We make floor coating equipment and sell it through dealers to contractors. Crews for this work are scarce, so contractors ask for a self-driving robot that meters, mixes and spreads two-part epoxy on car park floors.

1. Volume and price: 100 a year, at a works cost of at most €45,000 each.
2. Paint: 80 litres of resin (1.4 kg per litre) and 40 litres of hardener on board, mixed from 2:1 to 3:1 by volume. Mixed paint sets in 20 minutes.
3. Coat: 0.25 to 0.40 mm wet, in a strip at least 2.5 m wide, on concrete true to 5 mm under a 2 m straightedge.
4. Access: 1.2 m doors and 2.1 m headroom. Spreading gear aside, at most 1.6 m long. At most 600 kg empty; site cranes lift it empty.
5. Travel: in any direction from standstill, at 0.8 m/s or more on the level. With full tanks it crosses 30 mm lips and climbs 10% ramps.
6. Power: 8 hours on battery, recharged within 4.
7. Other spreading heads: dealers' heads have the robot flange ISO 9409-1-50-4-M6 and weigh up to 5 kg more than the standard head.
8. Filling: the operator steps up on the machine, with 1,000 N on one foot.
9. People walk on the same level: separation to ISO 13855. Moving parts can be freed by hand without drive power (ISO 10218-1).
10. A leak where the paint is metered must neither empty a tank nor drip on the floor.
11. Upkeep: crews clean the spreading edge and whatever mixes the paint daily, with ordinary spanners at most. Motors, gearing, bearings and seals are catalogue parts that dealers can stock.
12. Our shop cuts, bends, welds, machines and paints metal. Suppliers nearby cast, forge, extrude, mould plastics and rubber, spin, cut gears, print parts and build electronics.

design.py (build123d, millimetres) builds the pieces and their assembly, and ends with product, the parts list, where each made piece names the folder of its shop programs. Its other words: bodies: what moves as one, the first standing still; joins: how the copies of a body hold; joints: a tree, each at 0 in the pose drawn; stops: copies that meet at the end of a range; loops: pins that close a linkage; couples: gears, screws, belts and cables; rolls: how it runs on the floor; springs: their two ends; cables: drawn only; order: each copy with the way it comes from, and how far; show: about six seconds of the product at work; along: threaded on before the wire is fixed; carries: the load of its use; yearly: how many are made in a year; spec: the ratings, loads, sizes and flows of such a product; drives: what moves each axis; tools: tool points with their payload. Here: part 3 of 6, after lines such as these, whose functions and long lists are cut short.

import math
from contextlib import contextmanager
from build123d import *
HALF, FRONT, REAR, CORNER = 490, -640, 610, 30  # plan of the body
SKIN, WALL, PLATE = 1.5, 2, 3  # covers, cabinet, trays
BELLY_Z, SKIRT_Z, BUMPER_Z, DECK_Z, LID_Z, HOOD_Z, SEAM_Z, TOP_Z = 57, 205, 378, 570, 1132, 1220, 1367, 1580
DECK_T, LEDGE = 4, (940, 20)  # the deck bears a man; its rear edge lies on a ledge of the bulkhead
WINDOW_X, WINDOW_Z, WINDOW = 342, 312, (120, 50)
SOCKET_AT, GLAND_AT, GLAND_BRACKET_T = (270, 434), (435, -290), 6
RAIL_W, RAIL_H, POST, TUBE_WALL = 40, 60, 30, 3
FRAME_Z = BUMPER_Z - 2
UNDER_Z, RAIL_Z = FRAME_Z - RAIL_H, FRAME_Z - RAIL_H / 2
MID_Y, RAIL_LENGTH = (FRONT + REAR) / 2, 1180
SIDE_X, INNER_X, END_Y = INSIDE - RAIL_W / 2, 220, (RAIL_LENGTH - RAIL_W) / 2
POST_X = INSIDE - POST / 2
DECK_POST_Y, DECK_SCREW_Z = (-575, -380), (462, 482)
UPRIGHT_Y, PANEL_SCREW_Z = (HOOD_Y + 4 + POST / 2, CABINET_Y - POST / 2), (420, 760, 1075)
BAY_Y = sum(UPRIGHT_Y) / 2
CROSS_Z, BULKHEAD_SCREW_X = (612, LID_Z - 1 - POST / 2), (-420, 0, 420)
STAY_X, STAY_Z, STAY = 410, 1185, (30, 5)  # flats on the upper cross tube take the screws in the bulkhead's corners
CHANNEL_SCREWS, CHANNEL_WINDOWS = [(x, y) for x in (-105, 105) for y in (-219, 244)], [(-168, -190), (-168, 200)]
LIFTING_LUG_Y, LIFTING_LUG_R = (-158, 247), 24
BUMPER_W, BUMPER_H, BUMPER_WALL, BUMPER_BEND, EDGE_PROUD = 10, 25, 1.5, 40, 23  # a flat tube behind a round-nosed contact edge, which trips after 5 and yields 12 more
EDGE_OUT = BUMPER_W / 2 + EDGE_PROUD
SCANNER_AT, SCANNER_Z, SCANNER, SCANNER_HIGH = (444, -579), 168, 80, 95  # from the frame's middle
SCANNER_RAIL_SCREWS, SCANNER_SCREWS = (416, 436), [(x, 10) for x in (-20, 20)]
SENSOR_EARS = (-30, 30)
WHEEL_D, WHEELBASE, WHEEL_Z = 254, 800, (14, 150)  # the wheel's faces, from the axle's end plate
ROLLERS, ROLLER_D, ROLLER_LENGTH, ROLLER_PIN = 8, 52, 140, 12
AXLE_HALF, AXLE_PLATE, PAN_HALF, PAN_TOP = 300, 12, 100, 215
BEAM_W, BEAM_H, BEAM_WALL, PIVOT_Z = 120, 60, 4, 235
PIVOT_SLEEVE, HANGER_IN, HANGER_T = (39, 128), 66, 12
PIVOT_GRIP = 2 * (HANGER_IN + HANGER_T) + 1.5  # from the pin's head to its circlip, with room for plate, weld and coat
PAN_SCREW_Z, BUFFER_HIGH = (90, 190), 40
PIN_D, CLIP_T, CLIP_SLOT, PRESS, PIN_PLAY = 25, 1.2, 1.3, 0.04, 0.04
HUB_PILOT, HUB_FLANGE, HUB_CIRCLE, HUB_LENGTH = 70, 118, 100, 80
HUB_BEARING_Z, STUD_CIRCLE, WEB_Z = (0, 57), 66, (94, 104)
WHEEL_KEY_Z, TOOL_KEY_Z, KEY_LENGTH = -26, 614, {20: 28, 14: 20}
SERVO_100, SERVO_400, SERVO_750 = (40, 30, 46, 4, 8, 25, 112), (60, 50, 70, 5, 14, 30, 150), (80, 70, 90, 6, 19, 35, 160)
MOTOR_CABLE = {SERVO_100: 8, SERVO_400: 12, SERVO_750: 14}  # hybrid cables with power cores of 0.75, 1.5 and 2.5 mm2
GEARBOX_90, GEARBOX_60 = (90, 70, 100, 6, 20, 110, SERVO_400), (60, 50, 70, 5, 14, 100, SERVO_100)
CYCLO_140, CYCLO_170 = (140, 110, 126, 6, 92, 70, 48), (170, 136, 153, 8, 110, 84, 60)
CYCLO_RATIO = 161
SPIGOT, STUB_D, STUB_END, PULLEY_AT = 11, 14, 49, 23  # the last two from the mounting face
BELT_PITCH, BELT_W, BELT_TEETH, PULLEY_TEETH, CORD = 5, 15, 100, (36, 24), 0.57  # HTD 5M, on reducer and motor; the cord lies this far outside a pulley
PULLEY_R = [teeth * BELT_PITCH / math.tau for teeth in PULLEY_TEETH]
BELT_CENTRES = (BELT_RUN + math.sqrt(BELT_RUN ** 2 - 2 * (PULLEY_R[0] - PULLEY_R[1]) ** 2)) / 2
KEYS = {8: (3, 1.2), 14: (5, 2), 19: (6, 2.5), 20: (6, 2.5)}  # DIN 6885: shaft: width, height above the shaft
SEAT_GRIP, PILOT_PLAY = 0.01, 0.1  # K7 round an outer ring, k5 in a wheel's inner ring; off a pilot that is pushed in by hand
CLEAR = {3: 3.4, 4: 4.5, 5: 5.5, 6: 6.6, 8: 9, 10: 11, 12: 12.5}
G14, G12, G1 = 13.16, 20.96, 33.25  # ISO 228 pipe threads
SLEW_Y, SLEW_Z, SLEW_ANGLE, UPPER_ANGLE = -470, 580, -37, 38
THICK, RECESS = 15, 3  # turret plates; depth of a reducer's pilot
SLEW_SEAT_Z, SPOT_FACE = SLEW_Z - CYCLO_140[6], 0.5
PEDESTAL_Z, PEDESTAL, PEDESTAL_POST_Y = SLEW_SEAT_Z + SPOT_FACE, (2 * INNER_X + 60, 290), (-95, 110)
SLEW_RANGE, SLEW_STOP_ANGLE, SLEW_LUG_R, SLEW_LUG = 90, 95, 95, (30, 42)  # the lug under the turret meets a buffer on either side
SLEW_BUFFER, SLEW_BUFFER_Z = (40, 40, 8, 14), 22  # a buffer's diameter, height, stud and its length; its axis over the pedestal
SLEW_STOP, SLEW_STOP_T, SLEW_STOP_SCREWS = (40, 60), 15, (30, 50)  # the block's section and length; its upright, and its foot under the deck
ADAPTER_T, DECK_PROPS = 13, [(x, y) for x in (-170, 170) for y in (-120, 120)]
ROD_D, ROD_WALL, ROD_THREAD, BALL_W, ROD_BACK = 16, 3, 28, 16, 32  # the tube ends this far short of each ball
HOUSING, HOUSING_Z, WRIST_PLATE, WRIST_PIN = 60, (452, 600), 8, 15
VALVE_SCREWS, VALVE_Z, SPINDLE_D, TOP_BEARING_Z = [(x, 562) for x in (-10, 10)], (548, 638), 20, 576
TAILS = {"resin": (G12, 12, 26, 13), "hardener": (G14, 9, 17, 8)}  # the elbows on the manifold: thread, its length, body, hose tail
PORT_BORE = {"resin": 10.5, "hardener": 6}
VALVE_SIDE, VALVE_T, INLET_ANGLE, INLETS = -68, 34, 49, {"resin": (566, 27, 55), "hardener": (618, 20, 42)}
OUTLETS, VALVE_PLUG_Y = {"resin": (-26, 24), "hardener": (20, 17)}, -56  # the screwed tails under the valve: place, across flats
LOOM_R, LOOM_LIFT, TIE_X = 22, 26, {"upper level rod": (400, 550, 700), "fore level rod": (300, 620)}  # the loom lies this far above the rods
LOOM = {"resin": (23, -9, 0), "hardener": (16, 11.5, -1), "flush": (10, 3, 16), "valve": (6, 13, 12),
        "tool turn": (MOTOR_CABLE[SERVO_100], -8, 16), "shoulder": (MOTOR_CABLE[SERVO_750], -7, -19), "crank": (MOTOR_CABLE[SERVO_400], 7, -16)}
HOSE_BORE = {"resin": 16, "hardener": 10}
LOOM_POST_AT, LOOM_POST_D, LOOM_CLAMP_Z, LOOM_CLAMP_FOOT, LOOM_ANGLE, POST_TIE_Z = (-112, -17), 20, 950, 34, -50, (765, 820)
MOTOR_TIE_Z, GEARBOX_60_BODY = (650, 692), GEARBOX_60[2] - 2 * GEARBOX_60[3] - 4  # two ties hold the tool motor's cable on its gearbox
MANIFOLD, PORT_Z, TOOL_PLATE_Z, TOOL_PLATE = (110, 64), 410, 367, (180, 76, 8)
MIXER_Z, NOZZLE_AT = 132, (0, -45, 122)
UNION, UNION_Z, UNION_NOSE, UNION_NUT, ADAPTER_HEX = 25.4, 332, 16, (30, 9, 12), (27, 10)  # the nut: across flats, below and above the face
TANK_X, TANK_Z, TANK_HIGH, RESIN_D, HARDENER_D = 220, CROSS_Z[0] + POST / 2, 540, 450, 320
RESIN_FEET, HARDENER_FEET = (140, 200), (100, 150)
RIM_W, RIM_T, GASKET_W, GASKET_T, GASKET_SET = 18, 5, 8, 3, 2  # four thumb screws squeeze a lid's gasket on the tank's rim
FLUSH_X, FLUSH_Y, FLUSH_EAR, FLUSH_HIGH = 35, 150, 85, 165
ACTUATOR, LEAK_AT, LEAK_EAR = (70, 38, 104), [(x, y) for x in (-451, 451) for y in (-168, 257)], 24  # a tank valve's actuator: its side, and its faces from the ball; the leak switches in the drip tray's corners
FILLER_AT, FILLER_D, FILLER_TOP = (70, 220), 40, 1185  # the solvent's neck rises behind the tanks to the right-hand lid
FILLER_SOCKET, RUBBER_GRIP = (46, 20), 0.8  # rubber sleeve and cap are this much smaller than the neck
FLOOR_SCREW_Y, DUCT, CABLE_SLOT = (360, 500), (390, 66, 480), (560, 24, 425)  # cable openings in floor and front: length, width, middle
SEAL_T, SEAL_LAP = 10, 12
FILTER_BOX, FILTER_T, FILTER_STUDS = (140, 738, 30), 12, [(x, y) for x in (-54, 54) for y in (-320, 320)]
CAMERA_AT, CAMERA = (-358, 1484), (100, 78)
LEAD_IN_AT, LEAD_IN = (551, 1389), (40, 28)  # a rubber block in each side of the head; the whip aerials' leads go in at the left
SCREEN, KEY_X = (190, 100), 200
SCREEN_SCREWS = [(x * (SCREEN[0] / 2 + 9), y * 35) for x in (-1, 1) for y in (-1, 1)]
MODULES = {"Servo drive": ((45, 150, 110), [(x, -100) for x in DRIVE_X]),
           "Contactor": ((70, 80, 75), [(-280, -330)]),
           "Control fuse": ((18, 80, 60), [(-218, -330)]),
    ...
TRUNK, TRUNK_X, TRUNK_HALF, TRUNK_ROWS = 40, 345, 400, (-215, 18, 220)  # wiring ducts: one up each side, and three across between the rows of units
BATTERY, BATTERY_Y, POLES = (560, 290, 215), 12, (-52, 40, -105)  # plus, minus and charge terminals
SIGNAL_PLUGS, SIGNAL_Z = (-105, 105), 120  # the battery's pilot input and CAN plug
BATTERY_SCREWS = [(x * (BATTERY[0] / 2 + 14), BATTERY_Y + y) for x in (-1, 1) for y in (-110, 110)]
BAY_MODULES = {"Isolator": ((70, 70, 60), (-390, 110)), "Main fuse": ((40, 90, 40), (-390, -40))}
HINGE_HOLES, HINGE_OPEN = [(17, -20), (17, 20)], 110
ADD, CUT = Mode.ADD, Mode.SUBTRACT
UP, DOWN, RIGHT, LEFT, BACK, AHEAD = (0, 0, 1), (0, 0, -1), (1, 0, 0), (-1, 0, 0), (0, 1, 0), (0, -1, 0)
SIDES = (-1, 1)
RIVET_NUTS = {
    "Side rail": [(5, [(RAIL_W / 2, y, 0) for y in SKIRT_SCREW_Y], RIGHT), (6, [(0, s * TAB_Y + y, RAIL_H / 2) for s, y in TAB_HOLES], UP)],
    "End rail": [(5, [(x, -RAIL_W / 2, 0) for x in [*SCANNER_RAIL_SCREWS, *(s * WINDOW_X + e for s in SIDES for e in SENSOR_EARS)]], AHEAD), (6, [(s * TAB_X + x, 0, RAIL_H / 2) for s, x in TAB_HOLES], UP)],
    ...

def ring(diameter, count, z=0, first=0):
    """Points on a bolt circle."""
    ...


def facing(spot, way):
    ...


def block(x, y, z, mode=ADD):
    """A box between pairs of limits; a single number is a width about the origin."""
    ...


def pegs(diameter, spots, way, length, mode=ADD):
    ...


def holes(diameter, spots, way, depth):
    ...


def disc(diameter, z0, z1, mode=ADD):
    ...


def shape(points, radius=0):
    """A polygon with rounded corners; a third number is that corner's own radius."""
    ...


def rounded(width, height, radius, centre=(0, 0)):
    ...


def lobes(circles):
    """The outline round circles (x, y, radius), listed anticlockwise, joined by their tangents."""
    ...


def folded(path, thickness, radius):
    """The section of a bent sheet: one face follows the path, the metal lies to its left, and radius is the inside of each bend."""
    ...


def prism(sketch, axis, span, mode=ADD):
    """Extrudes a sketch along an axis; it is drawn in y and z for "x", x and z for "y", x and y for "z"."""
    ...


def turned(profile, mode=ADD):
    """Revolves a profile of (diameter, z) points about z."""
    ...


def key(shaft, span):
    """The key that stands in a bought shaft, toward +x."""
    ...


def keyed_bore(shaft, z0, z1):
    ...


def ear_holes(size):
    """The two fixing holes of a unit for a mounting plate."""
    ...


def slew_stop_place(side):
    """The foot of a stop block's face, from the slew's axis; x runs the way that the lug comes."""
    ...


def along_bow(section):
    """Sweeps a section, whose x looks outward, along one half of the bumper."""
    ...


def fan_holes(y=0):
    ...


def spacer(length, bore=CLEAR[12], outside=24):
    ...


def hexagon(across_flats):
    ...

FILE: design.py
def gearbox_case(gearbox):
    """The output flange's face is z = 0, the motor's is at the far end."""
    frame, pilot, circle, screw, bore, length, servo = gearbox
    with BuildPart() as case:
        prism(rounded(frame, frame, 4), "z", (-10, 0))
        disc(pilot - PILOT_PLAY, 0, 3)
        disc(circle - 2 * screw - 4, -length, 0)
        prism(rounded(servo[0], servo[0], 4), "z", (-length, 22 - length))
        holes(CLEAR[screw], ring(circle, 4, first=45), DOWN, 10)
        holes(servo[3], ring(servo[2], 4, -length, 45), UP, 12)
        disc(servo[1], -length, 3 - length, CUT)
        disc(bore + 14.2, -length, 3, CUT)
        disc(bore + 25, -70.1, -44.4, CUT)
    return case.part


def gearbox_output(gearbox):
    bore = gearbox[4]
    with BuildPart() as output:
        disc(bore + 14, -58, 3)
        disc(bore + 24, -58, -44.5)
        keyed_bore(bore, -38, 3)
    return output.part


def gearbox_input(gearbox):
    bore, length, servo = gearbox[4:]
    with BuildPart() as shaft:
        disc(bore + 14, 5 - length, -58.1)
        disc(bore + 24, -70, -58.1)
        keyed_bore(servo[4], 5 - length, servo[5] + 2 - length)
    return shaft.part


def make_gearbox_90_case():
    return gearbox_case(GEARBOX_90)


def make_gearbox_90_output():
    return gearbox_output(GEARBOX_90)


def make_gearbox_90_input():
    return gearbox_input(GEARBOX_90)


def make_gearbox_60_case():
    return gearbox_case(GEARBOX_60)


def make_gearbox_60_output():
    return gearbox_output(GEARBOX_60)


def make_gearbox_60_input():
    return gearbox_input(GEARBOX_60)


def reducer_case(reducer):
    """The output's face is z = 0."""
    outside, spigot, circle, screw, output, _, mount = reducer
    with BuildPart() as case:
        turned([(output + 0.2, -6), (outside - 4, -6), (outside, -8), (outside, -mount), (spigot - PILOT_PLAY, -mount), (spigot - PILOT_PLAY, 0.6 - mount - SPIGOT), (spigot - 1.2, -mount - SPIGOT), (output + 0.2, -mount - SPIGOT),
                (output + 0.2, -24.1), (output + 12, -24.1), (output + 12, -11.9), (output + 0.2, -11.9)])
        holes(screw, ring(circle, 12, -mount), UP, 18)
    return case.part


def reducer_output(reducer, through):
    output, circle, mount = reducer[4:]
    with BuildPart() as flange:
        turned([(30.2, 0), (output - 1.2, 0), (output - PILOT_PLAY, -0.6), (output - PILOT_PLAY, -12), (output + 11.8, -12), (output + 11.8, -24), (output, -24), (output, -mount - SPIGOT), (30.2, -mount - SPIGOT),
                (30.2, -32.1), (40, -32.1), (40, -19.9), (30.2, -19.9)])
        if through:
            holes(CLEAR[10], ring(circle, 8), DOWN, mount + SPIGOT)
        else:
            holes(8, ring(circle, 8), DOWN, 18)
    return flange.part


def reducer_input(reducer, stub=True):
    mount = reducer[6]
    with BuildPart() as shaft:
        disc(30, -mount - SPIGOT - 11, -8)
        disc(39, -32, -20)
        if stub:
            disc(STUB_D, -mount - STUB_END, -mount)
            key(STUB_D, (2 - mount - STUB_END, -mount - PULLEY_AT))
        else:
            keyed_bore(STUB_D, -mount - SPIGOT - 11, 4 - mount)
    return shaft.part


def make_reducer_140_case():
    return reducer_case(CYCLO_140)


def make_reducer_140_output():
    return reducer_output(CYCLO_140, False)


def make_reducer_140_input():
    return reducer_input(CYCLO_140)


def make_reducer_140_hollow_input():
    return reducer_input(CYCLO_140, False)


def make_reducer_170_case():
    return reducer_case(CYCLO_170)


def make_reducer_170_output():
    return reducer_output(CYCLO_170, True)


def make_reducer_170_input():
    return reducer_input(CYCLO_170)


def make_pulley(teeth, bore):
    """Only the motor's pulley has flanges, so that the belt slides onto the other from the side."""
    outside = teeth * BELT_PITCH / math.pi - 2 * CORD
    flange = round(outside + 5)
    with BuildPart() as pulley:
        turned([(0, 0), (33, 0), (33, 9.5), (outside, 9.5), (outside, 26.5), (0, 26.5)])
        if teeth == min(PULLEY_TEETH):
            disc(flange, 8, 9.5)
            disc(flange, 26.5, 28)
        with BuildSketch(Plane.XY.offset(9.5)):
            with PolarLocations(outside / 2, teeth):
                Rectangle(2 * 2.16, 3.2)
        extrude(amount=17, mode=CUT)
        keyed_bore(bore, 0, 28)
        holes(5, [(0, 0, 4)], RIGHT, 17)
    return pulley.part


def make_timing_belt():
    (large, small), sunk = PULLEY_R, CORD + 0.7
    leaves = math.acos((large - small) / BELT_CENTRES)  # the direction in which the belt leaves each pulley
    wrapped, run = large * (math.pi - leaves), BELT_CENTRES * math.sin(leaves)

    def tooth(along, side):
        """The place of a tooth, so far along the cord from behind the large pulley."""
        if along <= wrapped:
            return Rot(0, 0, side * (180 - math.degrees(along / large))) * Pos(large - sunk, 0)
        if along <= wrapped + run:
            return Rot(0, 0, side * math.degrees(leaves)) * Pos(large - sunk, side * (wrapped - along))
        return Pos(BELT_CENTRES, 0) * Rot(0, 0, side * math.degrees(leaves - (along - wrapped - run) / small)) * Pos(small - sunk, 0)
    with BuildPart() as belt:
        with BuildSketch() as section:
            for grow, mode in ((1.17, ADD), (-CORD, CUT)):
                add(lobes([(0, 0, large + grow), (BELT_CENTRES, 0, small + grow)]), mode=mode)
            with Locations(*[tooth(abs(k) * BELT_PITCH, math.copysign(1, k)) for k in range(-BELT_TEETH // 2, BELT_TEETH // 2)]):
                Rectangle(2.2, 2.6)
        prism(section.sketch, "z", BELT_W)
    return belt.part


def roller_places(hand):
    return [Rot(0, 0, 360 * k / ROLLERS) * Pos((WHEEL_D - ROLLER_D) / 2, 0, sum(WHEEL_Z) / 2) * Rot(hand * 45, 0, 0) for k in range(ROLLERS)]


def barrel(grow, bore):
    """A roller's outline: every part of it touches the wheel's circle."""
    half = ROLLER_LENGTH / 2 + grow / 2
    end = WHEEL_D / 2 - math.hypot((WHEEL_D - ROLLER_D) / 2, half / math.sqrt(2)) + grow
    with BuildPart() as roller:
        with BuildSketch(Plane.XZ):
            with BuildLine():
                ThreePointArc((end, -half), (ROLLER_D / 2 + grow, 0), (end, half))
                Polyline((end, half), (bore / 2, half), (bore / 2, -half), (end, -half))
            make_face()
        revolve(axis=Axis.Z)
    return roller.part


def make_mecanum_roller():
    return barrel(0, ROLLER_PIN + 0.1)


def mecanum_hub(hand):
    inner, outer = WHEEL_Z
    rim, drum = WHEEL_D - 8, WHEEL_D - 2 * ROLLER_D - 6
    with BuildPart() as hub:
        turned([(124, inner), (rim, inner), (rim, inner + 12), (rim - 22, inner + 25), (drum, inner + 25), (drum, outer - 25), (rim - 22, outer - 25), (rim, outer - 12), (rim, outer - 3), (rim - 6, outer),
                (88, outer), (88, WEB_Z[1]), (40.05, WEB_Z[1]), (40.05, WEB_Z[0]), (124, WEB_Z[0])])
        holes(CLEAR[8], ring(STUD_CIRCLE, 5, WEB_Z[0]), UP, WEB_Z[1] - WEB_Z[0])
        heads = ring(116, 12, outer)  # the sunk screws that hold the outer disc
        holes(11, heads, DOWN, 3)
        pegs(8.5, heads, DOWN, 3)
        holes(4, heads, DOWN, 2.5)
        with Locations(*roller_places(hand)):
            add(barrel(1.5, 0), mode=CUT)
            Cylinder(ROLLER_PIN / 2, ROLLER_LENGTH + 6)
    return hub.part


def make_left_mecanum_hub():
    return mecanum_hub(1)


def make_right_mecanum_hub():
    return mecanum_hub(-1)


def make_hub_cap():
    with BuildPart() as cap:
        turned([(0, -2), (83, -2), (83, -16), (88, -16), (88, 0), (0, 0)])
    return cap.part


def make_gear_pump():
    with BuildPart() as pump:
        prism(lobes([(-HUB_CIRCLE / 2, 0, 12), (0, 0, 44), (HUB_CIRCLE / 2, 0, 12), (0, 0, 44)]), "z", (0, 12))
        disc(HUB_PILOT, -4, 0)
        disc(60, 12, 35)
        prism(rounded(70, 100, 20), "z", (35, 95))
        holes(CLEAR[8], ring(HUB_CIRCLE, 2), UP, 12)
        disc(GEARBOX_90[4] + 0.2, -4, 60, CUT)
        disc(39, 44, 60, CUT)
        holes(G1, [(0, -20, 95)], DOWN, 20)
        holes(G12, [(0, 26, 95)], DOWN, 16)
        holes(G14, [(0, 50, 65)], AHEAD, 12)
        holes(12, [(0, -20, 95), (0, 22, 95)], DOWN, 45)
    return pump.part


def make_gear_pump_shaft():
    with BuildPart() as shaft:
        disc(GEARBOX_90[4], -41, 59.5)
        disc(38, 44.5, 59.5)
        key(GEARBOX_90[4], (-39, -10))
    return shaft.part


def hose_tail(thread, length, across_flats, hose):
    with BuildPart() as tail:
        prism(hexagon(across_flats), "z", (0, 7))
        disc(thread, -length, 0)
        disc(hose, 7, 7 + 1.5 * hose + 6)
        disc(hose - 3, -length, 7 + 1.5 * hose + 6, CUT)
    return tail.part


def make_delivery_tail():
    return hose_tail(G12, 12, 24, HOSE_BORE["hardener"])


def make_resin_delivery_tail():
    return hose_tail(G12, 12, 24, HOSE_BORE["resin"])


def tail_tip(part):
    """Where the hose leaves an elbow on the manifold."""
    body = TAILS[part][2]
    return body + 9, 0, body / 2 + 4


def manifold_tail(part):
    (thread, length, body, tail), (tip, _, out), bore = TAILS[part], tail_tip(part), PORT_BORE[part]
    with BuildPart() as elbow:
        disc(thread, -length, 0)
        block(body, body, (0, out + body / 2))
        pegs(tail, [(0, 0, out)], RIGHT, tip)
        disc(bore + 1, -length, out + bore / 2 + 1, CUT)
        holes(bore, [(0, 0, out)], RIGHT, tip)
    return elbow.part


def make_manifold_tail():
    return manifold_tail("hardener")


def make_resin_manifold_tail():
    return manifold_tail("resin")


def make_suction_elbow():
    with BuildPart() as elbow:
        disc(G1, 0, 16)
        prism(hexagon(39), "z", (-42, 0))
        pegs(19, [(0, 0, -26)], AHEAD, 55)
        disc(21, -34, 16, CUT)
        holes(16, [(0, 0, -26)], AHEAD, 55)
    return elbow.part


def make_pressure_transmitter():
    with BuildPart() as sensor:
        disc(G14, -10, 0)
        prism(hexagon(22), "z", (0, 8))
        disc(21, 8, 34)
        pegs(10, [(0, 0, 27)], BACK, 20)
    return sensor.part


def make_tank_nipple():
    return spacer(40, 26, G1)


def make_tank_strainer():
    """A thimble that is pushed into the outlet; its slots reach down to the tank's floor."""
    with BuildPart() as strainer:
        turned([(24, -15), (26 + PRESS, -14), (26 + PRESS, 0), (30, 0), (30, 1), (26, 1), (26, 70), (0, 70), (0, 69), (24, 69)])
        with PolarLocations(0, 4, angular_range=180):
            block(32, 3, (0, 60), CUT)
    return strainer.part


def make_lid_gasket(bore):
    return spacer(GASKET_T, bore, bore + 2 * GASKET_W)


def make_lid_breather():
    with BuildPart() as breather:
        turned([(0, -10), (12, -10), (12, 0), (17, 0), (17, 8, 2), (0, 8)])
        disc(6, -10, 5, CUT)
        holes(2.5, [(-8.5, 0, 3)], RIGHT, 17)
    return breather.part


def make_filler_cap():
    with BuildPart() as cap:
        turned([(0, 0), (FILLER_D - RUBBER_GRIP, 0), (FILLER_D - RUBBER_GRIP, -12), (FILLER_D + 1, -14), (FILLER_D + 6, -14), (FILLER_D + 6, 4, 2), (0, 4)])
    return cap.part


def make_filler_sleeve():
    outside, high = FILLER_SOCKET
    with BuildPart() as sleeve:
        turned([(FILLER_D - RUBBER_GRIP, 0), (outside, 0), (outside, high), (outside + 6, high), (outside + 6, high + 3), (FILLER_D + 2, high + 3), (FILLER_D - RUBBER_GRIP, high)])
    return sleeve.part


def make_ball_valve_body():
    """About the ball's centre; the pipe runs along z, and the stem along x into the actuator."""
    side, near, far = ACTUATOR
    with BuildPart() as body:
        prism(hexagon(40), "z", 74)
        disc(50, -18, 18)
        pegs(24, [(0, 0, 0)], RIGHT, near)
        prism(rounded(side, side, 8), "x", (near, far))
        disc(25, -37, 37, CUT)
        for s in SIDES:
            disc(G1, s * 21, s * 37, CUT)
        Sphere(17.6, mode=CUT)
        holes(10.2, [(0, 0, 0)], RIGHT, near + 12)
    return body.part


def make_ball_valve_ball():
    with BuildPart() as ball:
        Sphere(17.5)
        pegs(10, [(0, 0, 0)], RIGHT, ACTUATOR[1] + 11)
        disc(25, -18, 18, CUT)
    return ball.part


def make_leak_switch():
    """Its prism looks at the tray's floor from just above it."""
    with BuildPart() as switch:
        prism(lobes([(0, 0, 13), (LEAK_EAR, 0, 8)]), "z", (0, 3))
        disc(26, 0, 16)
        block(12, 26, (0, 1), CUT)
        holes(CLEAR[6], [(LEAK_EAR, 0, 0)], UP, 3)
    return switch.part


def make_lid_knob():
    with BuildPart() as knob:
        turned([(6, 0), (18, 0), (18, 12), (40, 18), (40, 26, 3), (0, 26), (0, 12), (6, 12)])
    return knob.part


def make_flush_unit():
    with BuildPart() as unit:
        prism(rounded(190, 60, 5), "z", (0, 3))
        prism(rounded(140, 220, 20), "z", (3, FLUSH_HIGH))
        with Locations((FILLER_AT[0] - FLUSH_X, FILLER_AT[1] - FLUSH_Y, FLUSH_HIGH)):
            disc(FILLER_SOCKET[0] + 8, 0, FILLER_SOCKET[1])
            disc(FILLER_SOCKET[0], 0, FILLER_SOCKET[1], CUT)
        block(60, (-170, -110), (20, 80))
        pegs(8, [(0, -170, 50)], AHEAD, 18)
        holes(CLEAR[6], [(s * FLUSH_EAR, 0, 0) for s in SIDES], UP, 3)
    return unit.part


def make_dispensing_valve():
    """Two solenoid valves with check valves and a flush port in one block; z = 0 is its back, y is up."""
    (low, top), middle = VALVE_Z, VALVE_T / 2
    with BuildPart() as valve:
        block((VALVE_SIDE, HOUSING / 2), VALVE_Z, (0, VALVE_T))
        for part, (size, length, *_) in TAILS.items():
            pegs(28, [(-36, INLETS[part][0], VALVE_T)], UP, 32)
            holes(size, [(VALVE_SIDE, INLETS[part][0], middle)], RIGHT, length + 3)
            holes(size, [(OUTLETS[part][0], low, middle)], BACK, length + 3)
        block((HOUSING / 2, 58), (low + 12, low + 30), (12, 30))
        pegs(7, [(50, low + 21, 12)], DOWN, 16)
        block((VALVE_PLUG_Y - 7, VALVE_PLUG_Y + 7), (top, top + 14), (2, 24))  # its angled plug
        holes(CLEAR[5], [(*p, 0) for p in VALVE_SCREWS], UP, VALVE_T)
    return valve.part


def inlet_mouth(part):
    """Where the hose leaves the ferrule of an inlet elbow."""
    return INLETS[part][2], 0, tail_tip(part)[2]


def inlet_elbow(part):
    """It is crimped onto its hose on the bench, and its stud turns without it."""
    (thread, length, body, _), (reach, _, out), ferrule = TAILS[part], inlet_mouth(part), INLETS[part][1]
    with BuildPart() as elbow:
        disc(thread, -length, 0)
        block(body, body, (0, out + body / 2))
        pegs(HOSE_BORE[part], [(0, 0, out)], RIGHT, reach)
        pegs(ferrule, [(body / 2 + 4, 0, out)], RIGHT, reach - body / 2 - 4)
        disc(PORT_BORE[part] + 1, -length, out + PORT_BORE[part] / 2 + 1, CUT)
        holes(PORT_BORE[part], [(0, 0, out)], RIGHT, reach)
    return elbow.part


def make_resin_inlet_elbow():
    return inlet_elbow("resin")


def make_hardener_inlet_elbow():
    return inlet_elbow("hardener")


def outlet_tail(part):
    thread, length, _, hose = TAILS[part]
    return hose_tail(thread, length, OUTLETS[part][1], hose)


def make_resin_outlet_tail():
    return outlet_tail("resin")


def make_hardener_outlet_tail():
    return outlet_tail("hardener")


def cable_tie(circles, tail):
    """Round circles (x, y, radius); the head stands on the highest."""
    top = max(y + r for _, y, r in circles)
    with BuildPart() as tie:
        for grow, mode in ((1.2, ADD), (0, CUT)):
            prism(lobes([(x, y, r + grow) for x, y, r in circles]), "z", 4.8, mode)
        block(5, (top + 0.5, top + 6), 7)
        block(1.2, (top + 6, top + 6 + tail), 4.8)
    return tie.part


def make_cable_tie():
    """Round a rod at the origin and the loom that lies on it."""
    return cable_tie([(0, 0, ROD_D / 2), (0, LOOM_LIFT, LOOM_R)], 39)


def make_loom_tie():
    """Round the loom and the two motor cables under it."""
    lines = [LOOM[line] for line in ("resin", "tool turn", "flush", "valve", "hardener", "crank", "shoulder")]
    return cable_tie([(-u, v, d / 2) for d, u, v in lines], 39)


def beside_post(line):
    """How far a motor's cable lies from the loom post's axis, across the loom."""
    d, across, _ = LOOM[line]
    return -math.copysign((LOOM_POST_D + d) / 2 + 1, across)


def make_post_tie():
    post, (shoulder, crank) = (0, 0, LOOM_POST_D / 2), [(0, beside_post(line), LOOM[line][0] / 2) for line in ("shoulder", "crank")]
    return cable_tie([crank, post, shoulder, post], 3)


def make_motor_tie():
    """Round the tool motor's gearbox at the origin and the cable that lies on it."""
    d = MOTOR_CABLE[SERVO_100]
    return cable_tie([(0, 0, GEARBOX_60_BODY / 2), (0, (GEARBOX_60_BODY + d) / 2, d / 2)], 3)


def make_loom_clamp():
    """About the loom, which runs along x."""
    with BuildPart() as clamp:
        pegs(2 * LOOM_R + 8, [(-10, 0, 0)], RIGHT, 20)
        block(20, 2 * LOOM_R + 32, 6)
        pegs(9, [(0, s * (LOOM_R + 10), 3) for s in SIDES], UP, 4)
        prism(hexagon(13), "z", (-LOOM_CLAMP_FOOT, -LOOM_R))
        disc(8, -LOOM_CLAMP_FOOT - 14, -LOOM_CLAMP_FOOT)
        holes(2 * LOOM_R, [(-10, 0, 0)], RIGHT, 20)
    return clamp.part


def make_mixer_adapter():
    top, foot = TOOL_PLATE_Z + TOOL_PLATE[2], UNION_Z + UNION_NOSE
    with BuildPart() as adapter:
        turned([(0, UNION_Z), (UNION, UNION_Z), (UNION, foot), (26, foot), (26, top), (G12, top), (G12, top + 12), (0, top + 12)])
        prism(hexagon(ADAPTER_HEX[0]), "z", (foot, foot + ADAPTER_HEX[1]))
        disc(12.5, UNION_Z, top + 12, CUT)
    return adapter.part


def make_static_mixer():
    """It is held with its nozzle ahead of the blade while the union nut is done up, and never turns."""
    (_, ahead, mouth), bend, collar = NOZZLE_AT, MIXER_Z + 9, UNION_Z - 5
    with BuildPart() as mixer:
        turned([(0, MIXER_Z), (22, MIXER_Z), (22, collar - 24), (18, collar - 22), (18, collar), (23, collar), (23, UNION_Z), (0, UNION_Z)])
        pegs(12, [(0, 0, bend)], AHEAD, -ahead)
        pegs(14, [NOZZLE_AT], UP, bend + 8 - mouth)
        disc(14, MIXER_Z + 3, UNION_Z, CUT)
        holes(9, [(0, 0, bend)], AHEAD, -ahead)
        holes(10, [NOZZLE_AT], UP, bend + 6 - mouth)
    return mixer.part


def make_mixer_union_nut():  # captive on the mixer's neck
    flats, below, above = UNION_NUT
    with BuildPart() as part:
        prism(hexagon(flats), "z", (UNION_Z - below, UNION_Z + above))
        disc(18.2, UNION_Z - below, UNION_Z, CUT)
        disc(UNION, UNION_Z - 5, UNION_Z + above, CUT)
    return part.part

# ================================================================ bought electrics and fittings
def make_battery():
    with BuildPart() as battery:
        prism(rounded(*BATTERY[:2], 8), "z", (0, BATTERY[2]))
        block(BATTERY[0] + 52, BATTERY[1] - 30, (0, 3))
        holes(CLEAR[6], [(x, y - BATTERY_Y, 0) for x, y in BATTERY_SCREWS], UP, 3)
        pegs(20, [(-BATTERY[0] / 2, y, 170) for y in POLES], LEFT, 12)
        pegs(14, [(-BATTERY[0] / 2, y, SIGNAL_Z) for y in SIGNAL_PLUGS], LEFT, 12)
    return battery.part


def make_module(name):
    """A unit for a mounting plate: its case, two ears, a terminal strip at each end and a plug in its face."""
    width, height, depth = size = {**MODULES, **BAY_MODULES}[name][0]
    with BuildPart() as unit:
        prism(rounded(width, height, 3), "z", (0, depth))
        block(min(width - 6, 40), height + 36, (0, 2))
        block(width - 10, height + 12, (depth - 16, depth - 4))
        block(16, 24, (depth, depth + 6))
        holes(CLEAR[4], [(*p, 0) for p in ear_holes(size)], UP, 2)
    return unit.part


def trunking(length, gaps=()):
    """A slotted wiring duct along y, with its fingers broken out where another meets it. Its lid is left off"""
    with BuildPart() as duct:
        block(TRUNK, length, (0, TRUNK))
        block(TRUNK - 3, length, (1.5, TRUNK), CUT)
        with GridLocations(0, 25, 1, int(length / 25) - 1):
            block(TRUNK, 8, (8, TRUNK), CUT)
        for y in gaps:
            block(TRUNK, (y - TRUNK, y + TRUNK), (1.5, TRUNK), CUT)
    return duct.part


def make_upright_duct():
    return trunking(2 * TRUNK_HALF, TRUNK_ROWS)


def make_cross_duct():
    return trunking(2 * TRUNK_X - TRUNK)


def make_corner_scanner():
    """Only its window and guard show below the skirt."""
    with BuildPart() as scanner:
        turned([(0, 0), (66, 0), (66, 4), (44, 6), (56, 38), (0, 38)])
        prism(rounded(SCANNER, SCANNER, 20), "z", (38, SCANNER_HIGH))
        holes(5, [(*p, SCANNER_HIGH) for p in SCANNER_SCREWS], DOWN, 10)
    return scanner.part


def make_obstacle_sensor():
    with BuildPart() as sensor:
        prism(rounded(*WINDOW, 3), "z", (0, MID_Y - RAIL_LENGTH / 2 - FRONT - 1))
        block(80, (0, RAIL_Z - WINDOW_Z + 9), (0, 3))
        holes(CLEAR[5], [(x, RAIL_Z - WINDOW_Z, 0) for x in SENSOR_EARS], UP, 3)
    return sensor.part


def make_safety_edge():
    """It runs along the whole of one bow: one end, two corners and half of each side. Its hollow inside is left out"""
    half = BUMPER_H / 2
    with BuildPart() as edge:
        along_bow(shape([(BUMPER_W / 2, -half), (EDGE_OUT, -half, 12), (EDGE_OUT, half, 12), (BUMPER_W / 2, half)]))
    return edge.part


def make_grommet():
    with BuildPart() as grommet:
        turned([(5, 1.8), (12, 1.8, 0.7), (12, 0), (8, 0), (8, -SKIN), (12, -SKIN), (12, -SKIN - 1.8, 0.7), (5, -SKIN - 1.8)])
    return grommet.part


def make_lead_block():
    with BuildPart() as grommet:
        prism(rounded(*LEAD_IN, 3), "z", (-WALL, 0))
        prism(rounded(LEAD_IN[0] + 6, LEAD_IN[1] + 6, 4), "z", (0, 3))
        prism(rounded(LEAD_IN[0] + 3, LEAD_IN[1] + 3, 4), "z", (-WALL - 1.5, -WALL))
        holes(3, [(0, 5 * s, 3) for s in SIDES], DOWN, 7)
    return grommet.part


def cable_seal(opening, place):
    """A pad that shuts an opening of the cabinet, pierced for each cable that passes and tight on it."""
    with BuildPart() as seal:
        prism(rounded(opening[0] + 2 * SEAL_LAP, opening[1] + 2 * SEAL_LAP, 5), "z", (0, SEAL_T))
        for line in CABLES:
            points = [spot(place.inverse(), point) for _, point, _ in line["through"]]
            for (x, y, z), following in zip(points, points[1:]):
                if z * following[2] < 0 and abs(x) < opening[0] / 2 and abs(y) < opening[1] / 2:
                    holes(line["d"], [(x, y, 0)], UP, SEAL_T)
    return seal.part


def make_duct_seal():
    return cable_seal(DUCT, DUCT_SEAL)


def make_slot_seal():
    return cable_seal(CABLE_SLOT, SLOT_SEAL)


def make_filter_mat():
    with BuildPart() as mat:
        block(FILTER_BOX[0] - 2 * SKIN, FILTER_BOX[1] - 2 * SKIN, (0, FILTER_T))
        for d, depth in ((4 - PRESS, FILTER_T), (5.5, 0.7)):  # it is pushed over the studs, and grips them
            holes(d, [(*p, 0) for p in FILTER_STUDS], UP, depth)
    return mat.part


def make_charging_socket():
    with BuildPart() as socket:
        turned([(0, -30), (48, -30), (48, 0), (58, 0), (58, 3), (54, 5), (42, 5), (42, -12), (28, -12), (28, 2), (12, 2), (12, -8), (0, -8)])
    return socket.part


def make_hose_gland():  # its rubber insert, which grips each line, is left out
    with BuildPart() as gland:
        turned([(57, -15), (63, -15), (63, 0), (70, 0), (70, 6), (64, 10), (57, 10)])
    return gland.part


def make_signal_lamp_stem():
    top = 1730 - TOP_Z
    with BuildPart() as stem:
        turned([(0, -14), (22, -14), (22, 0), (36, 0), (36, 5), (16, 9), (16, top - 62), (34, top - 52), (56, top - 12), (56, top), (0, top)])
        with BuildPart() as knuckle:
            pegs(44, [(-14, 0, 28)], RIGHT, 28)
            fillet(knuckle.edges().filter_by(GeomType.CIRCLE), 5)
        pegs(16, [(-17, 0, 28)], RIGHT, 34)
    return stem.part


def make_signal_lamp_lens():
    with BuildPart() as lens:
        turned([(0, 1730 - TOP_Z), (56, 1730 - TOP_Z), (56, 1800 - TOP_Z, 8), (0, 1800 - TOP_Z)])
    return lens.part


def make_stub_aerial():
    with BuildPart() as aerial:
        turned([(0, -10), (12, -10), (12, 0), (18, 0), (18, 30), (13, 34), (12, 80, 4), (0, 80)])
    return aerial.part


def make_whip_aerial():
    with BuildPart() as aerial:
        turned([(0, -10), (12, -10), (12, 0), (16, 0), (10, 28), (3, 34), (3, 90), (9, 94), (9, 112), (3, 116), (3, 185), (7, 188), (7, 198), (3, 201), (3, 290), (0, 290)])
    return aerial.part


def make_navigation_lidar():
    with BuildPart() as lidar:
        turned([(0, -14), (25, -14), (25, 0), (76, 0), (76, 36), (70, 38), (94, 62), (94, 74, 5), (0, 74)])
    return lidar.part


def make_camera():
    with BuildPart() as camera:
        prism(rounded(*CAMERA, 6), "z", (0, 3.5))
        prism(rounded(CAMERA[0] - 30, CAMERA[1] - 26, 4), "z", (2, 3.5), CUT)
        disc(40, -30, 0)
        heads = [(a * (CAMERA[0] / 2 - 8), b * (CAMERA[1] / 2 - 7), 5) for a in SIDES for b in SIDES]  # the bezel's screws
        pegs(7, heads, DOWN, 2)
        holes(2.5, heads, DOWN, 1.5)
    return camera.part


def make_level_sensor():
    with BuildPart() as sensor:
        turned([(0, -12), (18, -12), (18, 0), (26, 0), (26, 20), (0, 20)])
    return sensor.part


def make_key_switch():
    with BuildPart() as switch:
        turned([(0, -40), (22, -40), (22, 0), (29, 0), (29, 8), (0, 8)])
        block(3, 20, (8, 16))
    return switch.part


def make_release_button_body():  # its collar guards the cap
    with BuildPart() as body:
        turned([(0, -40), (22, -40), (22, 0), (29, 0), (29, 12), (18.3, 12), (18.3, -1), (0, -1)])
    return body.part


def make_release_button_cap():
    with BuildPart() as cap:
        turned([(0, 2), (18, 2), (18, 10, 1), (0, 10)])
    return cap.part


def make_stop_button_body():
    with BuildPart() as body:
        turned([(0, -47), (22, -47), (22, 0), (29.5, 0), (29.5, 11), (18.3, 11), (18.3, -1), (0, -1)])
    return body.part


def make_stop_button_head():
    with BuildPart() as head:
        turned([(0, 4), (18, 4), (18, 20), (40, 20, 1.5), (40, 39, 9), (0, 39)])
    return head.part


def make_stop_button_disc():
    return spacer(1, 22.3, 64)


def make_touch_panel():
    with BuildPart() as panel:
        prism(rounded(SCREEN[0] + 34, SCREEN[1] + 18, 4), "z", (0, 8))
        block(*SCREEN, (-30, 0))
        holes(4, [(*p, 0) for p in SCREEN_SCREWS], UP, 6.5)
    return panel.part


def make_fan_frame():
    with BuildPart() as frame:
        prism(rounded(120, 120, 6), "z", (-25, 0))
        disc(115.6, -25, 0, CUT)
        block(118, 5, (-25, -22))
        block(5, 118, (-25, -22))
        disc(42, -25, -21)
        disc(8, -21, -6)
        holes(4, [(*p, 0) for p in fan_holes()], DOWN, 25)
    return frame.part


def make_diamond_pin():  # relieved along x, toward the round pin or the pilot
    with BuildPart() as pin:
        turned([(0, 0), (5, 0), (6.03, 0.5), (6.03, 9), (5.98, 10), (5.98, 19.5), (5, 20), (0, 20)])
        for s in SIDES:
            prism(shape([(s * 0.4, -4), (s * 4, -4), (s * 4, 4), (s * 0.4, 4), (s * 2.4, 0)]), "z", (10, 20), CUT)
    return pin.part


def make_weld_nut():  # DIN 929 M5
    with BuildPart() as nut:
        prism(hexagon(10), "z", (0, 4))
        disc(5, 0, 4, CUT)
    return nut.part


def make_fan_rotor():
    with BuildPart() as rotor:
        disc(42, -20.5, -2)
        with Locations(*[Rot(0, 0, 360 * k / 7) * Pos(36, 0, -11) * Rot(32, 0, 0) for k in range(7)]):
            Box(38, 24, 1.5)
        disc(8.2, -20.5, -5.5, CUT)
    return rotor.part


def hinge_leaf(side, knuckles):
    """The leaves lie on z = 0; the pin runs along y, 6 above them."""
    with BuildPart() as leaf:
        prism(rounded(18.5, 60, 2, (side * 15.75, 0)), "z", (0, 5))
        for span in knuckles:
            block((0, side * 8), span, (0, 5))
            pegs(12, [(0, span[0], 6)], BACK, span[1] - span[0])
        holes(4, [(side * x, y, 0) for x, y in HINGE_HOLES], UP, 5)
    return leaf.part


def make_torque_hinge_fixed_leaf():
    with BuildPart() as leaf:
        add(hinge_leaf(-1, [(-12, 12)]))
        pegs(5, [(0, -30, 6)], BACK, 60)
        with Locations(Pos(0, 0, 6) * Rot(0, -HINGE_OPEN, 0)):  # the lug that the other leaf opens against
            block((0, 13), 20, (-1, 4))
    return leaf.part


def make_torque_hinge_moving_leaf():
    with BuildPart() as leaf:
        add(hinge_leaf(1, [(-30, -12.1), (12.1, 30)]))
        holes(5.06, [(0, -30, 6)], BACK, 60)
    return leaf.part


def make_door_hinge_fixed_leaf():
    with BuildPart() as leaf:
        block((-36, -2.7), (-3, -1.5), 220)
        for span in ((-110, -70), (-20, 20), (70, 110)):
            prism(shape([(-3, -3), (0, -2.5), (0, 0), (-3, -1.5)]), "z", span)
            disc(5, *span)
        disc(2.5, -110, 110)
        holes(CLEAR[5], [(-24, -3, z) for z in (-80, 80)], BACK, 1.5)
    return leaf.part


def make_door_hinge_moving_leaf():
    with BuildPart() as leaf:
        block((-1 - SKIN - 1.5, -1 - SKIN), (2.7, 30), 220)
        for span in ((-69.9, -20.1), (20.1, 69.9)):
            prism(shape([(-4, 2.9), (-2, 0), (0, 0), (-2.5, 2.9)]), "z", span)
            disc(5, *span)
        disc(2.56, -110, 110, CUT)
    return leaf.part


def make_door_latch_body():
    """z = 0 is the door's face; y is up."""
    with BuildPart() as body:
        prism(rounded(34, 94, 8), "z", (0, 4))
        prism(rounded(20, 50, 5), "z", (2.5, 4), CUT)
        disc(22, -SKIN - 4, 0)
        disc(8.1, -SKIN - 4, 4, CUT)
    return body.part


def make_door_latch_handle():
    """A wing on a spindle, whose square end carries the cam."""
    with BuildPart() as handle:
        prism(rounded(18, 48, 4), "z", (4.2, 6.5))
        prism(rounded(5, 44, 2), "z", (6.5, 14))
        disc(14, 2.55, 4.2)
        disc(8, -6, 2.55)
        block(5.5, 5.5, (-8.5, -6))
        disc(4, -8.5, 2, CUT)
    return handle.part


def make_door_latch_cam():
    with BuildPart() as cam:
        prism(folded([(-10, -8.5), (40, -8.5), (55, -SKIN - 2.5), (94, -SKIN - 2.5)], 2.5, 2.5), "y", 18)
        block(5.55, 5.55, (-8.5, -6), CUT)
    return cam.part


# ================================================================ places and order of assembly
PLACES, RODS, BODIES, STEPS = {}, {}, {"chassis": []}, [[]]
JOINS, JOINTS, LOOPS, COUPLES, DRIVES, WHEELS = [], [], [], [], [], []
LOCK = ", thread lock"


def spot(frame, point=(0, 0, 0)):
    return [round(v, 4) for v in (frame * Pos(*point)).position]


def heading(frame, way=UP):
    return [round(b - a, 6) for a, b in zip(frame.position, (frame * Pos(*way)).position)]


def copy(piece, place, body="chassis"):
    PLACES.setdefault(piece, []).append(place)
    BODIES.setdefault(body, []).append(name := f"{piece}-{len(PLACES[piece])}")
    return name


def step(names, way=UP, travel=0, path=None):
    STEPS[-1].append({"put": names, **({"path": path} if path else {"from": list(way), "travel": travel} if travel else {})})
    return names


def put(piece, place, body="chassis", way=None, travel=0, path=None):
    """One copy; unless a way is given, it comes from its own +z."""
    return step([copy(piece, place, body)], way or heading(place), travel, path)[0]


@contextmanager
def aside(name, way=UP, travel=0, path=None):
    """What is built on the bench, and then put in as one."""
    STEPS.append([])
    yield
    steps = STEPS.pop()
    STEPS[-1].append({"group": name, "steps": steps})
    step(["@" + name], way, travel, path)


def join(how, first, *others):
    JOINS.extend([first, other, how] for other in others)
    return first


def screws(kind, frame, spots, way=UP, body="chassis", singly=False, then=(), lock=True):
    """Screws whose heads bear at the spots and look along the way, both in the frame; "then" is their further way out. They carry thread lock, unless it would crack a plastic part or they have a lock nut."""
    names, out = [copy(kind + LOCK * lock, frame * facing(p, way), body) for p in spots], int(kind.rpartition("x")[2]) + 4
    for batch in [[name] for name in names] if singly else [names]:
        step(batch, heading(frame, way), out, then and [heading(frame, [out * v for v in way]), *then])


def rivet_nuts(*pieces, kind="Rivet nut"):
    """Set in every copy of the pieces, once these are welded and coated."""
    for piece in pieces:
        for k, place in enumerate(PLACES[piece], 1):
            for size, spots, way in RIVET_NUTS[piece]:
                nuts = step([copy(f"{kind} M{size}", place * facing(p, way)) for p in spots], heading(place, way), 16)
                join("crimp", f"{piece}-{k}", *nuts)  # the neck folds behind the wall


def circlip(size, place, shaft, body, way=None, travel=20):
    join("snap", put(f"Circlip {size}", place, body, way, travel), shaft)


def hinge(name, on, frame, axis=UP, **more):
    JOINTS.append({"name": name, "type": "hinge", "on": on, "moves": name, "at": spot(frame), "axis": heading(frame, axis), **more})


def bearing(number, place, shaft_body, housing, housing_body, way):
    rings = step([copy(f"Bearing {number} inner ring", place, shaft_body), copy(f"Bearing {number} outer ring", place, housing_body)], way, 40)
    join("press", rings[1], housing)
    return rings[0]


def panel_unit(piece, frame, size, sheet, body="chassis", nut_path=None):
    """A unit whose threaded neck goes through a sheet, with its nut behind."""
    name = put(piece, frame, body, travel=60)
    put(f"Panel nut M{size}", frame * Pos(0, 0, -sheet) * FLIP, body, travel=50, path=nut_path)
    return name


def servo(watts, frame, on, rotor_body, rotor_frame=None):
    """A servo motor, screwed on from behind its flange."""
    size = {100: SERVO_100, 400: SERVO_400, 750: SERVO_750}[watts]
    names = step([copy(f"Servo {watts} case", frame, on), copy(f"Servo {watts} rotor", rotor_frame or frame, rotor_body)], heading(frame, DOWN), size[5] + 3)
    hinge(rotor_body, on, frame)
    return names


def geared_servo(joint, size, watts, ratio, frame, on, **rating):
    """A planetary gearbox and its servo, which drive a joint through the hollow output."""
    gearbox, rotor = {60: GEARBOX_60, 90: GEARBOX_90}[size], joint + " motor"
    with aside(joint + " drive", heading(frame, DOWN), 40):
        parts = step([copy(f"Gearbox {size} case", frame, on), copy(f"Gearbox {size} output", frame, joint), copy(f"Gearbox {size} input", frame, rotor)])
        motor = servo(watts, frame * Pos(0, 0, -gearbox[5]), on, rotor)
        screws(f"Screw M{gearbox[6][3]}x16", frame, ring(gearbox[6][2], 4, -gearbox[5] - 8, 45), DOWN, on)
    screws(f"Screw M{gearbox[3]}x{16 if size == 90 else 20}", frame, ring(gearbox[2], 4, -10, 45), DOWN, on, singly=True)
    COUPLES.append({"follows": rotor, "drive": joint, "ratio": ratio, "between": [parts[2], parts[1]], "unit": True})
    DRIVES.append({"joint": joint, "by": motor, "brake": True, **rating})


def torque_hinges(frames, body):
    pairs = [step([copy("Torque hinge fixed leaf", frame), copy("Torque hinge moving leaf", frame, body)], UP, 30) for frame in frames]
    hinge(body, "chassis", frames[0] * Pos(0, 0, 6), AHEAD, range=[0, HINGE_OPEN], holds_by=pairs[0])


ORIGIN, FLIP, UPRIGHT = Location(), Rot(180, 0, 0), Rot(90, 0, 0)
ENDS = [Pos(0, MID_Y, 0) * Rot(0, 0, a) for a in (0, 180)]  # the front, and the rear as the front turned round
TANKS = [("Resin", -TANK_X, RESIN_FEET), ("Hardener", TANK_X, HARDENER_FEET)]

# ---------------------------------------------------------------- frame, MIG welded
inner_rails = [put("Inner rail", Pos(s * INNER_X, MID_Y, RAIL_Z), travel=100) for s in SIDES]
end_rails = [join("weld", put("End rail", end * Pos(0, -END_Y, RAIL_Z), travel=100), *inner_rails) for end in ENDS]
side_rails = [join("weld", put("Side rail", end * Pos(SIDE_X, 0, RAIL_Z), travel=100), *end_rails) for end in ENDS]
hangers = [join("weld", put("Axle hanger", Pos(0, s * WHEELBASE / 2 + y, PIVOT_Z) * UPRIGHT, way=DOWN, travel=100), *inner_rails) for s in SIDES for y in (-HANGER_IN, HANGER_IN + HANGER_T)]
join("weld", put("Battery tray", ORIGIN, way=DOWN, travel=100), *inner_rails, *side_rails)
with aside("pedestal", UP, 100):  # welded first, and then faced for the reducer
    plate = put("Pedestal plate", Pos(0, SLEW_Y, PEDESTAL_Z))
    for s, rail in zip(SIDES, inner_rails):
        for y in PEDESTAL_POST_Y:
            join("weld", put("Pedestal post", Pos(s * INNER_X, SLEW_Y + y, FRAME_Z), way=DOWN, travel=100), plate, rail)
uprights = {}
for s, rail in zip((1, -1), side_rails):
    posts = [join("weld", put("Deck post", Pos(s * POST_X, y, FRAME_Z) * Rot(0, 0, 90 - 90 * s), travel=100), rail) for y in DECK_POST_Y]
    if s > 0:
        join("weld", put("Gland bracket", Pos(*GLAND_AT, DECK_Z - DECK_T), travel=30), posts[1])
    uprights[s] = [join("weld", put("Upright", Pos(s * POST_X, y, FRAME_Z) * Rot(0, 0, 90 - 90 * s), travel=100), rail) for y in UPRIGHT_Y]
cross_tubes = [join("weld", put("Cross tube", Pos(0, UPRIGHT_Y[k], z) * Rot(0, 0, 180 * k), way=AHEAD, travel=60), uprights[1][k], uprights[-1][k]) for z in CROSS_Z for k in (0, 1)]
for name, x, feet in TANKS:
    for s in SIDES:
        join("weld", put(f"{name} bearer", Pos(x + s * feet[0], BAY_Y, CROSS_Z[0]), travel=60), *cross_tubes[:2])
for s in SIDES:
    tube = join("weld", put("Top bearer", Pos(s * POST_X, BAY_Y, CROSS_Z[1]), travel=60), *uprights[s])
    for y in LIFTING_LUG_Y:
        join("weld", put("Lifting lug", Pos(s * POST_X, y, CROSS_Z[1] + POST / 2), travel=30), tube)
join("weld", put("Neck stay", Pos(*FILLER_AT, CROSS_Z[1]), travel=30), cross_tubes[3])
for s in SIDES:
    join("weld", put("Bulkhead stay", Pos(s * STAY_X, UPRIGHT_Y[0] - POST / 2, STAY_Z), travel=30), cross_tubes[2])
rivet_nuts("Side rail", "End rail", "Inner rail", "Battery tray", "Deck post", "Upright", "Cross tube", "Resin bearer", "Hardener bearer")
put("Cable tray", Pos(0, 0, UNDER_Z), path=[[0, 0, 70], [0, 950, 0]])
screws("Button screw M5x12", Pos(0, 0, UNDER_Z + SKIN), [(*p, 0) for p in CHANNEL_SCREWS], then=[[0, 0, 70], [0, 900, 0]])

# ---------------------------------------------------------------- axles: the rear one rocks, props hold the front one level
for end, axle_y, axle, piece in (("front", -WHEELBASE / 2, "chassis", "Axle prop"), ("rear", WHEELBASE / 2, "rear axle", "Axle buffer")):
    for s in SIDES:
        put(piece, Pos(s * INNER_X, axle_y, UNDER_Z), way=DOWN, travel=60)
    screws("Screw M8x12", Pos(0, axle_y, UNDER_Z + TUBE_WALL), [(s * INNER_X, 0, 0) for s in SIDES], then=[[0, 0, RAIL_H]])
    pivot = facing((0, axle_y, PIVOT_Z), (0, -math.copysign(1, axle_y), 0))
    hubs = {s: Plane(origin=(s * AXLE_HALF, axle_y, WHEEL_D / 2), x_dir=(0, s, 0), z_dir=(s, 0, 0)).location for s in SIDES}
    with aside(f"{end} axle box", DOWN, 300):
        beam = put("Axle beam", Pos(0, axle_y, PIVOT_Z), axle)
        sleeve = join("weld", put("Pivot sleeve", pivot, axle, travel=140), beam)
        for s in SIDES:
            join("weld", put("Axle end plate", hubs[s], axle, travel=50), beam)
        for s in SIDES:
            join("press", put("Pivot bush", pivot * Rot(90 - 90 * s, 0, 0) * Pos(0, 0, PIVOT_SLEEVE[1] / 2), axle, travel=30), sleeve)
        for s, side in zip(SIDES, ("left", "right")):
            wheel, hub = f"{end} {side} wheel", hubs[s]
            with aside(f"{end} {side} hub", heading(hub), 60):
                housing = put("Hub housing", hub, axle)
                rings = [bearing("6205", hub * Pos(0, 0, z), wheel, housing, axle, heading(hub, way)) for z, way in zip(HUB_BEARING_Z, (DOWN, UP))]
                join("press", put("Hub seal", hub * Pos(0, 0, HUB_LENGTH - 7), axle, travel=20), housing)
                shaft = join("press", put("Wheel axle", hub, wheel, travel=130), *rings)
                circlip(25, hub * Pos(0, 0, -CLIP_T), shaft, wheel, heading(hub, DOWN), 50)
                put("Wheel key", hub * Pos(GEARBOX_90[4] / 2 + KEYS[20][1], 0, WHEEL_KEY_Z), wheel, heading(hub, RIGHT), 20)
            screws("Screw M8x20", hub, ring(HUB_CIRCLE, 4, 12), UP, axle)
            hinge(wheel, axle, hub)
            geared_servo(wheel, 90, 400, 32, hub * Pos(0, 0, -AXLE_PLATE), axle, rated=38, peak=112, speed=562)
            hand = -s if end == "front" else s
            parts = step([copy(("Right", "Left")[hand > 0] + " mecanum hub", hub, wheel), *(copy("Mecanum roller", hub * place, wheel) for place in roller_places(hand))], heading(hub), 120)
            screws("Screw M8x20", hub, ring(STUD_CIRCLE, 5, WEB_Z[1]), UP, wheel)
            join("press", put("Hub cap", hub * Pos(0, 0, WHEEL_Z[1] - 2), wheel, travel=30), parts[0])
            WHEELS.append([wheel, *parts[1:]])
    pin = join("press", put("Pivot pin", pivot * Pos(0, 0, -HANGER_IN - HANGER_T), way=heading(pivot, DOWN), travel=170), hangers[0 if end == "front" else -1])
    circlip(25, pivot * Pos(0, 0, PIVOT_GRIP - HANGER_IN - HANGER_T), pin, "chassis", travel=12)
    put("Belly pan", Pos(0, axle_y, 0), axle, DOWN, 200)
    for s in SIDES:
        screws("Button screw M5x12", Pos(0, axle_y, 0), [(x * (AXLE_HALF - AXLE_PLATE / 2), s * PAN_HALF, z) for x in SIDES for z in PAN_SCREW_Z], (0, s, 0), axle)
ROCK = round(math.degrees((UNDER_Z - BUFFER_HIGH - PIVOT_Z - BEAM_H / 2) / (INNER_X + 15)), 1)
hinge("rear axle", "chassis", pivot, range=[-ROCK, ROCK], holds_by="load")  # it rocks where a step lifts a wheel

# ---------------------------------------------------------------- battery, sensors, slew drive
put("Battery", Pos(0, BATTERY_Y, BELLY_Z), way=RIGHT, travel=850)
screws("Screw M6x16", Pos(0, 0, BELLY_Z + 3), [(*p, 0) for p in BATTERY_SCREWS], singly=True)
for name, (size, at) in BAY_MODULES.items():
    put(name, Pos(*at, BELLY_Z), way=LEFT, travel=200)
    screws("Button screw M4x12", Pos(*at, BELLY_Z + 2), [(*p, 0) for p in ear_holes(size)], lock=False)
for end in ENDS:
    face = end * Pos(0, -RAIL_LENGTH / 2, 0) * UPRIGHT
    with aside(f"scanner {len(PLACES.get('Corner scanner', [])) + 1}", heading(face), 100):
        scanner = end * Pos(*SCANNER_AT, SCANNER_Z)
        put("Corner scanner", scanner)
        put("Scanner bracket", scanner * Pos(0, 0, SCANNER_HIGH), travel=30)
        screws("Button screw M5x12", scanner, [(*p, SCANNER_HIGH + PLATE) for p in SCANNER_SCREWS])
    screws("Button screw M5x16", face, [(x, RAIL_Z, PLATE) for x in SCANNER_RAIL_SCREWS])
    for s in SIDES:
        put("Obstacle sensor", face * Pos(s * WINDOW_X, WINDOW_Z, 0), travel=60)
        screws("Button screw M5x16", face, [(s * WINDOW_X + x, RAIL_Z, 3) for x in SENSOR_EARS], lock=False)

SLEW = Pos(0, SLEW_Y, 0)
TURRET = SLEW * Rot(0, 0, SLEW_ANGLE - 90)  # x along the arm
slew_parts = step([copy("Reducer 140 case", SLEW * Pos(0, 0, SLEW_Z)), copy("Reducer 140 output", TURRET * Pos(0, 0, SLEW_Z), "slew"), copy("Reducer 140 hollow input", SLEW * Pos(0, 0, SLEW_Z), "slew motor")], UP, 100)
adapter = SLEW * Pos(0, 0, PEDESTAL_Z - THICK + SPOT_FACE)
with aside("slew drive", path=[[0, 0, -30], [0, 370, 0], [0, 0, 60]]):
    put("Slew motor adapter", adapter)
    slew_motor = servo(400, adapter * Pos(0, 0, -ADAPTER_T), "chassis", "slew motor")
    screws("Screw M5x16", adapter, ring(SERVO_400[2], 4, -ADAPTER_T - 8, 45), DOWN)
screws("Screw M6x40", adapter, ring(CYCLO_140[2], 12, -ADAPTER_T), DOWN, singly=True)
for s in SIDES:
    stop = SLEW * Pos(0, 0, PEDESTAL_Z + SLEW_STOP[0] / 2) * slew_stop_place(s)
    with aside(f"slew stop {(s + 3) // 2}", UP, 60):
        put("Slew stop", stop)
        put("Slew buffer", stop * facing((0, 0, SLEW_BUFFER_Z - SLEW_STOP[0] / 2), LEFT), travel=20)
    screws("Screw M8x30", stop, [(x, 0, SLEW_STOP_T - SLEW_STOP[0] / 2) for x in SLEW_STOP_SCREWS])
hinge("slew", "chassis", SLEW * Pos(0, 0, SLEW_Z), range=[-SLEW_RANGE - SLEW_ANGLE, SLEW_RANGE - SLEW_ANGLE])
COUPLES.append({"follows": "slew motor", "drive": "slew", "ratio": CYCLO_RATIO, "between": [slew_parts[2], slew_parts[1]], "unit": True})
DRIVES.append({"joint": "slew", "by": slew_motor, "rated": 160, "peak": 300, "speed": 60, "brake": True})

# ---------------------------------------------------------------- skirts and battery doors
skirts = [put("Front skirt", ORIGIN, way=AHEAD, travel=950)]
